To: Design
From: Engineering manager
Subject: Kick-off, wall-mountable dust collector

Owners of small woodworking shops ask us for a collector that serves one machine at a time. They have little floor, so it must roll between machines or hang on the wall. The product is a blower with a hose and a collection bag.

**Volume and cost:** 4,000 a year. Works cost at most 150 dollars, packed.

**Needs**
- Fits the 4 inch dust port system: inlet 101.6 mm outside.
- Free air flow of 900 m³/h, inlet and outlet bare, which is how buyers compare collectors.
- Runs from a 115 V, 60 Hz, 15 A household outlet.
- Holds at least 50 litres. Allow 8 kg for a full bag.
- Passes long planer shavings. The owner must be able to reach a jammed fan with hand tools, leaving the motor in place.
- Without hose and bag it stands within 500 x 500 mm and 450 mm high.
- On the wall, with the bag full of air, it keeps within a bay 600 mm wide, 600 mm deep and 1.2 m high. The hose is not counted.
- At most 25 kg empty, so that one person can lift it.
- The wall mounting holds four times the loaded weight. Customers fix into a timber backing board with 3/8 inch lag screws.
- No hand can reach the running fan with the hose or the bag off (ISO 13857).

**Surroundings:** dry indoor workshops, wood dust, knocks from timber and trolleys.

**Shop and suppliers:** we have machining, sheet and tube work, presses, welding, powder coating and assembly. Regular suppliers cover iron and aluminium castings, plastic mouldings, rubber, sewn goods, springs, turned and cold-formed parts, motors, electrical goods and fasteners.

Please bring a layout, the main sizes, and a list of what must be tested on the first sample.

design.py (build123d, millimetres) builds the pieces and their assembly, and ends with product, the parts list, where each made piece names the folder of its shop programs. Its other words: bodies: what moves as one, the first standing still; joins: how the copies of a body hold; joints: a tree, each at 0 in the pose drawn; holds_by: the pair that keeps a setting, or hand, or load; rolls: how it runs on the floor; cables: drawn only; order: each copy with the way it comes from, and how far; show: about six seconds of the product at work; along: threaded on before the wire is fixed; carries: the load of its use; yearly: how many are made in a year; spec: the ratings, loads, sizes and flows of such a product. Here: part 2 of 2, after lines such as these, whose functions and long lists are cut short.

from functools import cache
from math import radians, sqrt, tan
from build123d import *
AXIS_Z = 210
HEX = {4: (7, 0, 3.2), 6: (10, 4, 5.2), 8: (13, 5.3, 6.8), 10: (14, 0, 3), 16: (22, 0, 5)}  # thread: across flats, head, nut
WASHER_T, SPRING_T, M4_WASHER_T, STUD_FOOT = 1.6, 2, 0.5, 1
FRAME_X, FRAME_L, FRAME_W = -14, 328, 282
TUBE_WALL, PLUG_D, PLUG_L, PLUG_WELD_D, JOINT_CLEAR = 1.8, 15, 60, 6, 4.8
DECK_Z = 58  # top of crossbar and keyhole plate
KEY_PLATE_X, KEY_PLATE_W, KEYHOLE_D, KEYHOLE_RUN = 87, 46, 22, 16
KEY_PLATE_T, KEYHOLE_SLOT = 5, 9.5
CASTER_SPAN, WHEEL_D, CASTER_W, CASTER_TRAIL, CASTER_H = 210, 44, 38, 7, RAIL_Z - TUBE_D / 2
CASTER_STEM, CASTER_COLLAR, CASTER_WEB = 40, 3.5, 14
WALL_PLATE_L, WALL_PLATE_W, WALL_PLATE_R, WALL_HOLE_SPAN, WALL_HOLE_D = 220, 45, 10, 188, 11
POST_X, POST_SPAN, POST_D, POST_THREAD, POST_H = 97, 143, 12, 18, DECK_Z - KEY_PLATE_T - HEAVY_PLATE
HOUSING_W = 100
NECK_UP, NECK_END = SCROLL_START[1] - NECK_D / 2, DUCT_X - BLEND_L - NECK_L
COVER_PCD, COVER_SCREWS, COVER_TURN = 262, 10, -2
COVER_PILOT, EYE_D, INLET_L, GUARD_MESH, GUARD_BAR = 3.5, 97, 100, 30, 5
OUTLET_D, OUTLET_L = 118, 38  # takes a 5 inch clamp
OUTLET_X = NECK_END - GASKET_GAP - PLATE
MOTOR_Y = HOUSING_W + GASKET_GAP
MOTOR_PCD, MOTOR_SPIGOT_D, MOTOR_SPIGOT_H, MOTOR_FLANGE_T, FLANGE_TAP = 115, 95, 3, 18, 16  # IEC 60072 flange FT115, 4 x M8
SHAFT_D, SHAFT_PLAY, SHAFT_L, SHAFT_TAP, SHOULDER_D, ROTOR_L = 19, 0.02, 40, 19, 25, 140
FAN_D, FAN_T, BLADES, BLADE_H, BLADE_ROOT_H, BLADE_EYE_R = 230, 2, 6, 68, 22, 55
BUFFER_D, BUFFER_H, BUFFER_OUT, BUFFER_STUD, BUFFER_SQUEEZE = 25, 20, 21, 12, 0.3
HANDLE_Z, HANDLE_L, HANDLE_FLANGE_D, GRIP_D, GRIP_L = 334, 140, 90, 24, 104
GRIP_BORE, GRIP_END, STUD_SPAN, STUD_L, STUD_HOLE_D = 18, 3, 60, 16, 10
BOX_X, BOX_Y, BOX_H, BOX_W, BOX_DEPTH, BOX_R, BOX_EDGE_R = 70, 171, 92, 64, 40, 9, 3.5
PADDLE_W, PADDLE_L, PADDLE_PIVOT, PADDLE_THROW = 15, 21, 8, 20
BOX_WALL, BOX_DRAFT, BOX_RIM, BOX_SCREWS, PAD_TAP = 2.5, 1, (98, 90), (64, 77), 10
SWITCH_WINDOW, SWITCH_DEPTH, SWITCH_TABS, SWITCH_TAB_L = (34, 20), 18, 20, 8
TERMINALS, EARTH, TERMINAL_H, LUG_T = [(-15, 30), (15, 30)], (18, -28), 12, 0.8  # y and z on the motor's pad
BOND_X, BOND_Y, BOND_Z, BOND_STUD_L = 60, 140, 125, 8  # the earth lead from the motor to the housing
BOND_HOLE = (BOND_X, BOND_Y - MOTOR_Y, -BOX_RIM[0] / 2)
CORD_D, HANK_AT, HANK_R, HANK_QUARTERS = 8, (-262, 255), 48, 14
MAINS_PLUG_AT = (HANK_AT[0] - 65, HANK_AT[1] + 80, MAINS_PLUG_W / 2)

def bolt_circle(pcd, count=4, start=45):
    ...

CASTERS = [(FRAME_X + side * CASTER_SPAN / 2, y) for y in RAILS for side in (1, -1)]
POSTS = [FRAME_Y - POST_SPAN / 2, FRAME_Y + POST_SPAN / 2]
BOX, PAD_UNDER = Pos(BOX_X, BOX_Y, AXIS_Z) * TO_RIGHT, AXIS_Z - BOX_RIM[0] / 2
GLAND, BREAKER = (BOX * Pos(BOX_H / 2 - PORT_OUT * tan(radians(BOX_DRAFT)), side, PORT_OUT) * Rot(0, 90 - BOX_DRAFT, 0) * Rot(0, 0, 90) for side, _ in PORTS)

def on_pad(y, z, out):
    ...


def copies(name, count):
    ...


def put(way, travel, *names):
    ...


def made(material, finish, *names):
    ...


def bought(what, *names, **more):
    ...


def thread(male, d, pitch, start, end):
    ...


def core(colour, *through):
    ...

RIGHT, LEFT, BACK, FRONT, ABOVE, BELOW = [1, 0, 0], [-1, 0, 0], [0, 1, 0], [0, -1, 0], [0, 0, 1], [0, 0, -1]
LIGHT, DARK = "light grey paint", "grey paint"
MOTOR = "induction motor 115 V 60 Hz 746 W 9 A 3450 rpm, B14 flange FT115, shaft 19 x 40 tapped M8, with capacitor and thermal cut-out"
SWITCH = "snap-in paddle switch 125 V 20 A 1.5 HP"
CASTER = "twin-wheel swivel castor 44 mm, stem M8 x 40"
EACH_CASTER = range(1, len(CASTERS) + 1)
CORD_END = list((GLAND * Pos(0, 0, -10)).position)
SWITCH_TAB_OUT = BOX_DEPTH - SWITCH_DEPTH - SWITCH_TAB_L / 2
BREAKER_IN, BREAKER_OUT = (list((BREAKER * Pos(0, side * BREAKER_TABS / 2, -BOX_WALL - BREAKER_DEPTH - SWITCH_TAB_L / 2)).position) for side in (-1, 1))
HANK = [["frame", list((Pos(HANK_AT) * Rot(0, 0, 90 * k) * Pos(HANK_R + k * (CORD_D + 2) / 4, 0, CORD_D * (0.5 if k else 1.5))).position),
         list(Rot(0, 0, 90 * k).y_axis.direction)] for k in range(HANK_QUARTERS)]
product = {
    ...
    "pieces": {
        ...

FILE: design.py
        **made("steel DC01", LIGHT, "Front shell", "Rear shell", "Cover", "Outlet spigot"),
        **made("mild steel S235", LIGHT, "Flange", "Inlet spigot", "Inlet guard", "Outlet guard", "Screw ring"),
        **made("structural steel S355", LIGHT, "Backing plate"),
        **made("free-cutting steel 11SMnPb30", "zinc steel", "Fan spacer"),
        **made("foam", "black foam", "Outlet gasket", "Motor gasket"),  # closed-cell EPDM sponge

        **made("rubber EPDM", "black rubber", "Grip"),
        **made("ABS V0", "light grey plastic", "Switch box"),
        **made("fabric", "white fabric", "Bag neck", "Bag shoulder", "Bag body", "Bag end"),  # polyester needle felt, drawn as the air blows it up
        **bought(MOTOR, "Motor", material="aluminium", finish="aluminium", grams=8000, threads=[
            *[thread(False, 8, 1.25, [x, 0, z], [x, FLANGE_TAP, z]) for x, z in bolt_circle(MOTOR_PCD)],
            thread(False, 4, 0.7, BOND_HOLE, list(Vector(BOND_HOLE) + (0, 0, PAD_TAP))),
            *[thread(False, 4, 0.7, [BOX_X, BOX_Y - MOTOR_Y + y, z], [BOX_X - PAD_TAP, BOX_Y - MOTOR_Y + y, z])
              for y, z in [EARTH, *[(at.position.Y, at.position.X) for at in GridLocations(*BOX_SCREWS, 2, 2)]]]]),
        **bought(MOTOR, "Motor shaft", material="steel", finish="steel", threads=[thread(False, 8, 1.25, [0, 0, SHAFT_L], [0, 0, SHAFT_L - SHAFT_TAP])]),
        **bought("parallel key DIN 6885 A 6x6x32", "Key", material="steel", finish="steel"),
        **bought(SWITCH, "Switch", "Switch paddle", material="PA6", finish="dark grey plastic"),
        **bought("push-to-reset thermal circuit breaker 125 V 12 A, neck M10x1", "Breaker", material="bakelite", finish="black plastic",
                 threads=[thread(True, 10, 1, [0, 0, 0], [0, 0, 9])]),
        **bought("panel nut M10x1", "Breaker nut", material="brass", finish="nickel", threads=[thread(False, 10, 1, [0, 0, 0], [0, 0, HEX[10][2]])]),
        **bought(CASTER, "Caster stem", material="steel", finish="zinc steel", threads=[thread(True, 8, 1.25, [0, 0, 0], [0, 0, CASTER_STEM])]),
        **bought(CASTER, "Caster hood", "Caster wheels", material="PA6", finish="dark grey plastic"),
        **bought("PVC dust hose 4 inch with wire helix", "Hose", material="PVC", finish="light grey plastic", grams=650, flexible=True),
        **bought("double-wire hose clamp 4 inch", "Hose clamp", material="steel", finish="zinc steel"),
        **bought("worm-drive hose clamp 5 inch", "Bag clamp", material="steel", finish="zinc steel"),
        **bought("rubber buffer 25 x 20, stud M6", "Buffer", material="rubber", finish="black rubber", threads=[thread(True, 6, 1, [0, 0, 0], [0, 0, -BUFFER_STUD])]),
        **bought("mains plug NEMA 5-15P 125 V 15 A, on 1.83 m of three-core cord, 16 AWG", "Mains plug", material="PVC", finish="black plastic"),
        **bought("crimp ring terminal M4", "Earth lug", material="copper", finish="tin"),
        **bought("GLAND M16", "Gland"),
        **bought("gland lock nut M16x1.5", "Gland nut", material="PA6", finish="black plastic", threads=[thread(False, 16, 1.5, [0, 0, 0], [0, 0, HEX[16][2]])]),
        **bought("weld stud ISO 13918 PT M8x16", "Weld stud", material="mild steel", finish="steel", threads=[thread(True, 8, 1.25, [0, 0, 2], [0, 0, STUD_L])]),
        **bought("weld stud ISO 13918 PT M4x8", "Earth stud", material="mild steel", finish="steel", threads=[thread(True, 4, 0.7, [0, 0, 2], [0, 0, BOND_STUD_L])]),
        **bought("split lock washer DIN 127 M8", "Caster washer", "Stud washer", "Motor lock washer", "Fan washer", material="steel", finish="zinc steel"),
        **bought("split lock washer DIN 127 M6", "Lock washer M6", material="steel", finish="zinc steel"),
        **bought("serrated lock washer DIN 6798 M4", "Earth washer", material="steel", finish="zinc steel"),
        **bought("spacer washer 8.4 x 15 x 2", "Motor limiter", "Outlet limiter", material="steel", finish="zinc steel"),
        **bought("pan head screw M4x8 with a nylon locking patch", "Joint screw", material="steel", finish="zinc steel", threads=[thread(True, 4, 0.7, [0, 0, 0], [0, 0, -8])]),
        **bought("ISO4017 M8x20", "Foot bolt", "Outlet bolt", "Motor bolt", "Fan bolt"),
        **bought("ISO4017 M8x35", "Stay bolt"),
        **bought("ISO4017 M6x20", "Bracket bolt"),
        **bought("ISO4032 M8", "Caster nut"),
        **bought("ISO4032 M6", "Nut M6"),
        **bought("ISO4032 M4", "Earth nut"),
        **bought("ISO7040 M8", "Post nut", "Foot nut", "Stay nut", "Outlet nut"),
        **bought("DIN1587 M8", "Caster cap nut", "Stud cap nut"),
        **bought("ISO7089 M8", "Post washer", "Foot washer"),
        **bought("ISO7089 M6", "Washer M6"),
        **bought("TAPPING 4.2x13", "Cover screw"),
        **bought("DIN137 M4", "Box washer"),
        **bought("ISO7045 M4x10", "Box screw"),
        **bought("ISO7045 M4x8", "Earth screw"),
    },
    "bodies": {
        "frame": ["Rail-1"],
        "fan": ["Motor shaft-1", "Key-1", "Fan hub-1", "Fan disc-1", *copies("Fan blade", BLADES), "Fan spacer-1", "Fan washer-1", "Fan bolt-1"],
        "paddle": ["Switch paddle-1"],
        **{f"caster {k}": [f"Caster hood-{k}"] for k in EACH_CASTER},
        **{f"wheels {k}": [f"Caster wheels-{k}"] for k in EACH_CASTER},
    },
    "joins": [
        # MIG plug and fillet welds
        *[[f"{name}-{k + 1}", f"Rail-{k // 2 + 1}", "weld"] for name in ("Joint plug", "Crush tube") for k in range(4)], ["Crush tube-5", "High hoop-1", "weld"],
        *[[plate, rail, "weld"] for plate in ("Crossbar-1", "Keyhole plate-1") for rail in copies("Rail", 2)],
        *[[post, "Wall plate-1", "weld"] for post in copies("Wall post", 2)],
        *[[blade, other, "weld"] for blade in copies("Fan blade", BLADES) for other in ("Fan disc-1", "Fan hub-1")],
        ["Fan hub-1", "Fan disc-1", "weld"], ["Motor lug-1", "Crossbar-1", "weld"], ["Handle tube-1", "Handle flange-1", "weld"],
        # TIG welds, airtight on the housing and its spigots
        ["Front shell-1", "Rear shell-1", "weld"], ["Flange-1", "Front shell-1", "weld"], ["Flange-1", "Rear shell-1", "weld"],
        ["Outlet spigot-1", "Flange-2", "weld"], ["Inlet spigot-1", "Cover-1", "weld"], ["Inlet guard-1", "Inlet spigot-1", "weld"],
        ["Outlet guard-1", "Outlet spigot-1", "weld"],
        # spot welds and stud welds
        ["Screw ring-1", "Front shell-1", "weld"], ["Backing plate-1", "Rear shell-1", "weld"],
        *[[stud, "Backing plate-1", "weld"] for stud in copies("Weld stud", 2)], ["Earth stud-1", "Rear shell-1", "weld"],
        ["Bag neck-1", "Bag shoulder-1", "sew"], ["Bag shoulder-1", "Bag body-1", "sew"], ["Bag end-1", "Bag body-1", "sew"],
        ["Bag clamp-1", "Bag neck-1", "clamp"], ["Bag neck-1", "Outlet spigot-1", "clamp"],
        ["Hose clamp-1", "Hose-1", "clamp"], ["Hose-1", "Inlet spigot-1", "clamp"],
        ["Grip-1", "Handle tube-1", "press"], ["Switch-1", "Switch box-1", "snap"],
    ],

    "joints": [  # the motor bracket's slot and the keyholes slide once their nuts are loosened; they are drawn tight
        {"name": "fan", "type": "hinge", "on": "frame", "moves": "fan", "at": [0, MOTOR_Y, AXIS_Z], "axis": FRONT},
        {"name": "switch", "type": "hinge", "on": "frame", "moves": "paddle", "at": on_pad(0, 0, BOX_DEPTH + PADDLE_PIVOT), "axis": BACK,
         "range": [0, PADDLE_THROW], "holds_by": ["Switch paddle-1", "Switch-1"]},  # 0 is on
        *[{"name": f"swivel {k}", "type": "hinge", "on": "frame", "moves": f"caster {k}", "at": [x, y, CASTER_H], "axis": ABOVE} for k, (x, y) in enumerate(CASTERS, 1)],
        *[{"name": f"wheel {k}", "type": "hinge", "on": f"caster {k}", "moves": f"wheels {k}", "at": [x + CASTER_TRAIL, y, WHEEL_D / 2], "axis": BACK}
          for k, (x, y) in enumerate(CASTERS, 1)],
    ],
    "cables": [  # the cores end in crimped push-on and ring terminals
        {"d": CORD_D, "finish": "black rubber", "through": [
            ["frame", CORD_END, BELOW], ["frame", list((GLAND * Pos(0, 0, 28)).position), BELOW], ["frame", [30, 135, 80], LEFT],
            ["frame", [-170, 150, 24], [-1, 0.4, -0.1]], *HANK, ["frame", MAINS_PLUG_AT, LEFT]]},
        core("black", (CORD_END, ABOVE), (BREAKER_IN, BELOW)),  # live, to the breaker
        core("black", (BREAKER_OUT, ABOVE), (on_pad(0, SWITCH_TABS / 2, SWITCH_TAB_OUT), FRONT)),  # breaker to switch
        core("black", (on_pad(0, -SWITCH_TABS / 2, SWITCH_TAB_OUT), LEFT), (on_pad(*TERMINALS[1], TERMINAL_H - 2), ABOVE)),  # switch to motor
        core("white", (CORD_END, ABOVE), (on_pad(*TERMINALS[0], TERMINAL_H - 2), ABOVE)),  # neutral
        core("green", (CORD_END, ABOVE), (on_pad(EARTH[0], EARTH[1] + 13, 2), BELOW)),  # earth
        core("green", ([BOND_X, BOND_Y - 13, PAD_UNDER - 2], FRONT), ([BOND_X, HOUSING_W + STUD_FOOT + 2, BOND_Z + 13], BELOW)),  # earth, on to the housing, and by a foot bolt to the frame
    ],
    "order": [
        {"group": "base", "steps": [
            {"put": ["Crossbar-1"]}, put(ABOVE, 20, "Motor lug-1"), put(FRONT, 30, "Rail-1"), put(BACK, 30, "Keyhole plate-1"), put(BACK, 30, "Rail-2"),
            put(ABOVE, 40, *copies("Joint plug", 4)), put(ABOVE, 30, *copies("Crush tube", 4))]},
        {"put": ["@base"]},
        {"group": "backing", "steps": [{"put": ["Backing plate-1"]}, put(BACK, 20, *copies("Weld stud", 2))]},
        {"group": "front", "steps": [{"put": ["Front shell-1"]}, put(BACK, 60, "Screw ring-1")]},
        {"group": "housing", "steps": [
            {"put": ["Rear shell-1"]}, put(BACK, 20, "Earth stud-1"), put(FRONT, 70, "@backing"), put(FRONT, 30, "@front"), put(LEFT, 20, "Flange-1")]},
        put(ABOVE, 150, "@housing"),
        {"put": copies("Foot bolt", 2), "path": [[0, 0, 100], [0, -130, 0]]},

        put(BELOW, 20, *copies("Foot washer", 2)), put(BELOW, 20, *copies("Foot nut", 2)),
        {"group": "box", "steps": [
            {"put": ["Switch box-1"]}, put(RIGHT, 40, "Switch-1", "Switch paddle-1"), put(list(GLAND.z_axis.direction), 20, "Gland-1"),
            put(list(-GLAND.z_axis.direction), 8, "Gland nut-1"),
            {"put": ["Breaker-1"], "path": [list(-16 * BREAKER.z_axis.direction), [-40, 0, 0]]}, put(list(BREAKER.z_axis.direction), 15, "Breaker nut-1")]},
        {"group": "motor", "steps": [
            {"put": ["Motor-1", "Motor shaft-1"]}, put(ABOVE, 10, "Key-1"),
            *[put(way, 15, f"Earth {name}-{k}") for k, way in ((1, RIGHT), (2, BELOW)) for name in ("lug", "washer", "screw")],
            put(RIGHT, 30, "@box"), *[put(RIGHT, 50, *copies(name, 4)) for name in ("Box washer", "Box screw")],
            put(FRONT, 60, "Motor gasket-1"), put(FRONT, 60, *copies("Motor limiter", 4))]},
        put(BACK, 80, "@motor"), put(ABOVE, 40, "Mains plug-1"),  # the plug is moulded on the cord, which is wired in with the box
        *[put(FRONT, 30, *copies(name, 4)) for name in ("Motor lock washer", "Motor bolt")],
        *[put(BACK, 15, name) for name in ("Earth lug-3", "Earth washer-3", "Earth nut-1")],
        {"group": "support", "steps": [{"put": ["Motor bracket-1"]}, put(ABOVE, 20, "Buffer-1"), put(BELOW, 15, "Lock washer M6-1"), put(BELOW, 15, "Nut M6-1")]},
        {"put": ["@support"], "path": [[0, 0, -4], [-100, 0, 0]]},
        put(BACK, 25, "Bracket bolt-1"), *[put(FRONT, 20, name) for name in ("Washer M6-1", "Lock washer M6-2", "Nut M6-2")],
        {"group": "high hoop", "steps": [{"put": ["High hoop-1"]}, put(FRONT, 30, "Crush tube-5")]},
        put(ABOVE, 250, "@high hoop"), {"put": ["Low hoop-1"], "path": [[0, 0, PLUG_L / 2 + 1], [0, -60, 0]]},
        put(RIGHT, 15, *copies("Joint screw", 4)),
        {"put": ["Stay bolt-1"], "path": [[0, 40, 0], [-100, 0, 0], [0, -90, 0]]}, put(FRONT, 20, "Stay nut-1"),
        {"group": "fan", "steps": [{"put": ["Fan disc-1"]}, put(FRONT, 20, "Fan hub-1"), put(FRONT, 50, *copies("Fan blade", BLADES))]},
        *[put(FRONT, 110, name) for name in ("@fan", "Fan spacer-1", "Fan washer-1", "Fan bolt-1")],
        {"group": "cover", "steps": [{"put": ["Cover-1"]}, put(FRONT, 20, "Inlet spigot-1"), put(FRONT, 20, "Inlet guard-1")]},
        put(FRONT, 60, "@cover"), put(FRONT, 40, *copies("Cover screw", COVER_SCREWS)),
        {"group": "outlet", "steps": [{"put": ["Flange-2"]}, put(LEFT, 20, "Outlet spigot-1"), put(LEFT, 20, "Outlet guard-1")]},
        put(LEFT, 20, "Outlet gasket-1"), put(LEFT, 20, *copies("Outlet limiter", 4)), put(LEFT, 20, "@outlet"), put(LEFT, 60, *copies("Outlet bolt", 4)),
        *[{"put": copies("Outlet nut", 4)[k:k + 2], "path": [[13, 0, 0], [0, out, 0]]} for k, out in ((0, 220), (2, -120))],
        {"group": "handle", "steps": [{"put": ["Handle flange-1"]}, put(BACK, 20, "Handle tube-1")]},
        put(BACK, 20, "@handle"), put(BACK, 20, *copies("Stud washer", 2)), put(BACK, 20, *copies("Stud cap nut", 2)), put(BACK, 110, "Grip-1"),
        *[put(BELOW, 40, f"Caster stem-{k}", f"Caster hood-{k}", f"Caster wheels-{k}") for k in EACH_CASTER],
        *[{"put": copies(name, 4)[k:k + 2], "path": [[0, 0, 18], [0, out, 0]]}
          for name in ("Caster washer", "Caster nut", "Caster cap nut") for k, out in ((0, -100), (2, 60))],
        {"group": "bag", "steps": [
            {"put": ["Bag body-1"]}, put(LEFT, 20, "Bag end-1"), put(RIGHT, 20, "Bag shoulder-1"), put(RIGHT, 20, "Bag neck-1"), put(RIGHT, 20, "Bag clamp-1")]},
        put(LEFT, 50, "@bag"),
        {"group": "hose", "steps": [{"put": ["Hose-1"]}, put(BACK, 60, "Hose clamp-1")]},
        put(FRONT, INLET_L, "@hose"),
        {"group": "wall bracket", "steps": [
            {"put": ["Wall plate-1"]}, *[put(ABOVE, 20, *copies(name, 2)) for name in ("Wall post", "Post washer", "Post nut")]]},
        {"put": ["@wall bracket"], "path": [[-KEYHOLE_RUN, 0, 0], [0, 0, -80]]},  # the lock nuts are drawn tight after this
    ],
    "show": [
        {"move": {"switch": PADDLE_THROW}, "seconds": 0.5},
        {"move": {"roll": 120}, "seconds": 1.5},
        {"move": {"switch": 0}, "seconds": 0.5},
        {"move": {"fan": 2160}, "seconds": 3.5, "steady": True},
    ],
    "rolls": {"along": LEFT, "wheels": [[f"wheel {k}", f"Caster wheels-{k}"] for k in EACH_CASTER]},
    "carries": [{"on": ["Outlet spigot-1"], "newtons": 80}],  # a full bag
    "spec": {
        "volts": 115, "watts": 1000,
        "mates": [["Wall plate-1", f"holes {WALL_HOLE_SPAN}"]],
        "flows": [{"of": "air", "bar": 0.014, "in": [0, -INLET_L, AXIS_Z], "out": [OUTLET_X - OUTLET_L / 2, HOUSING_W / 2, AXIS_Z + NECK_UP]}],
        "loads": [{"joint": "fan", "newton_metres": 2.1},
                  {"on": "Handle tube-1", "newtons": 300, "way": ABOVE, "at": [FRAME_X, HOUSING_W + HANDLE_L - GRIP_L / 2, HANDLE_Z]},  # snatched up
                  *[{"on": f"Wall post-{k}", "newtons": 400, "way": LEFT, "at": [POST_X, y, DECK_Z - KEY_PLATE_T / 2]}
                    for k, y in enumerate(POSTS, 1)]],
    },
}
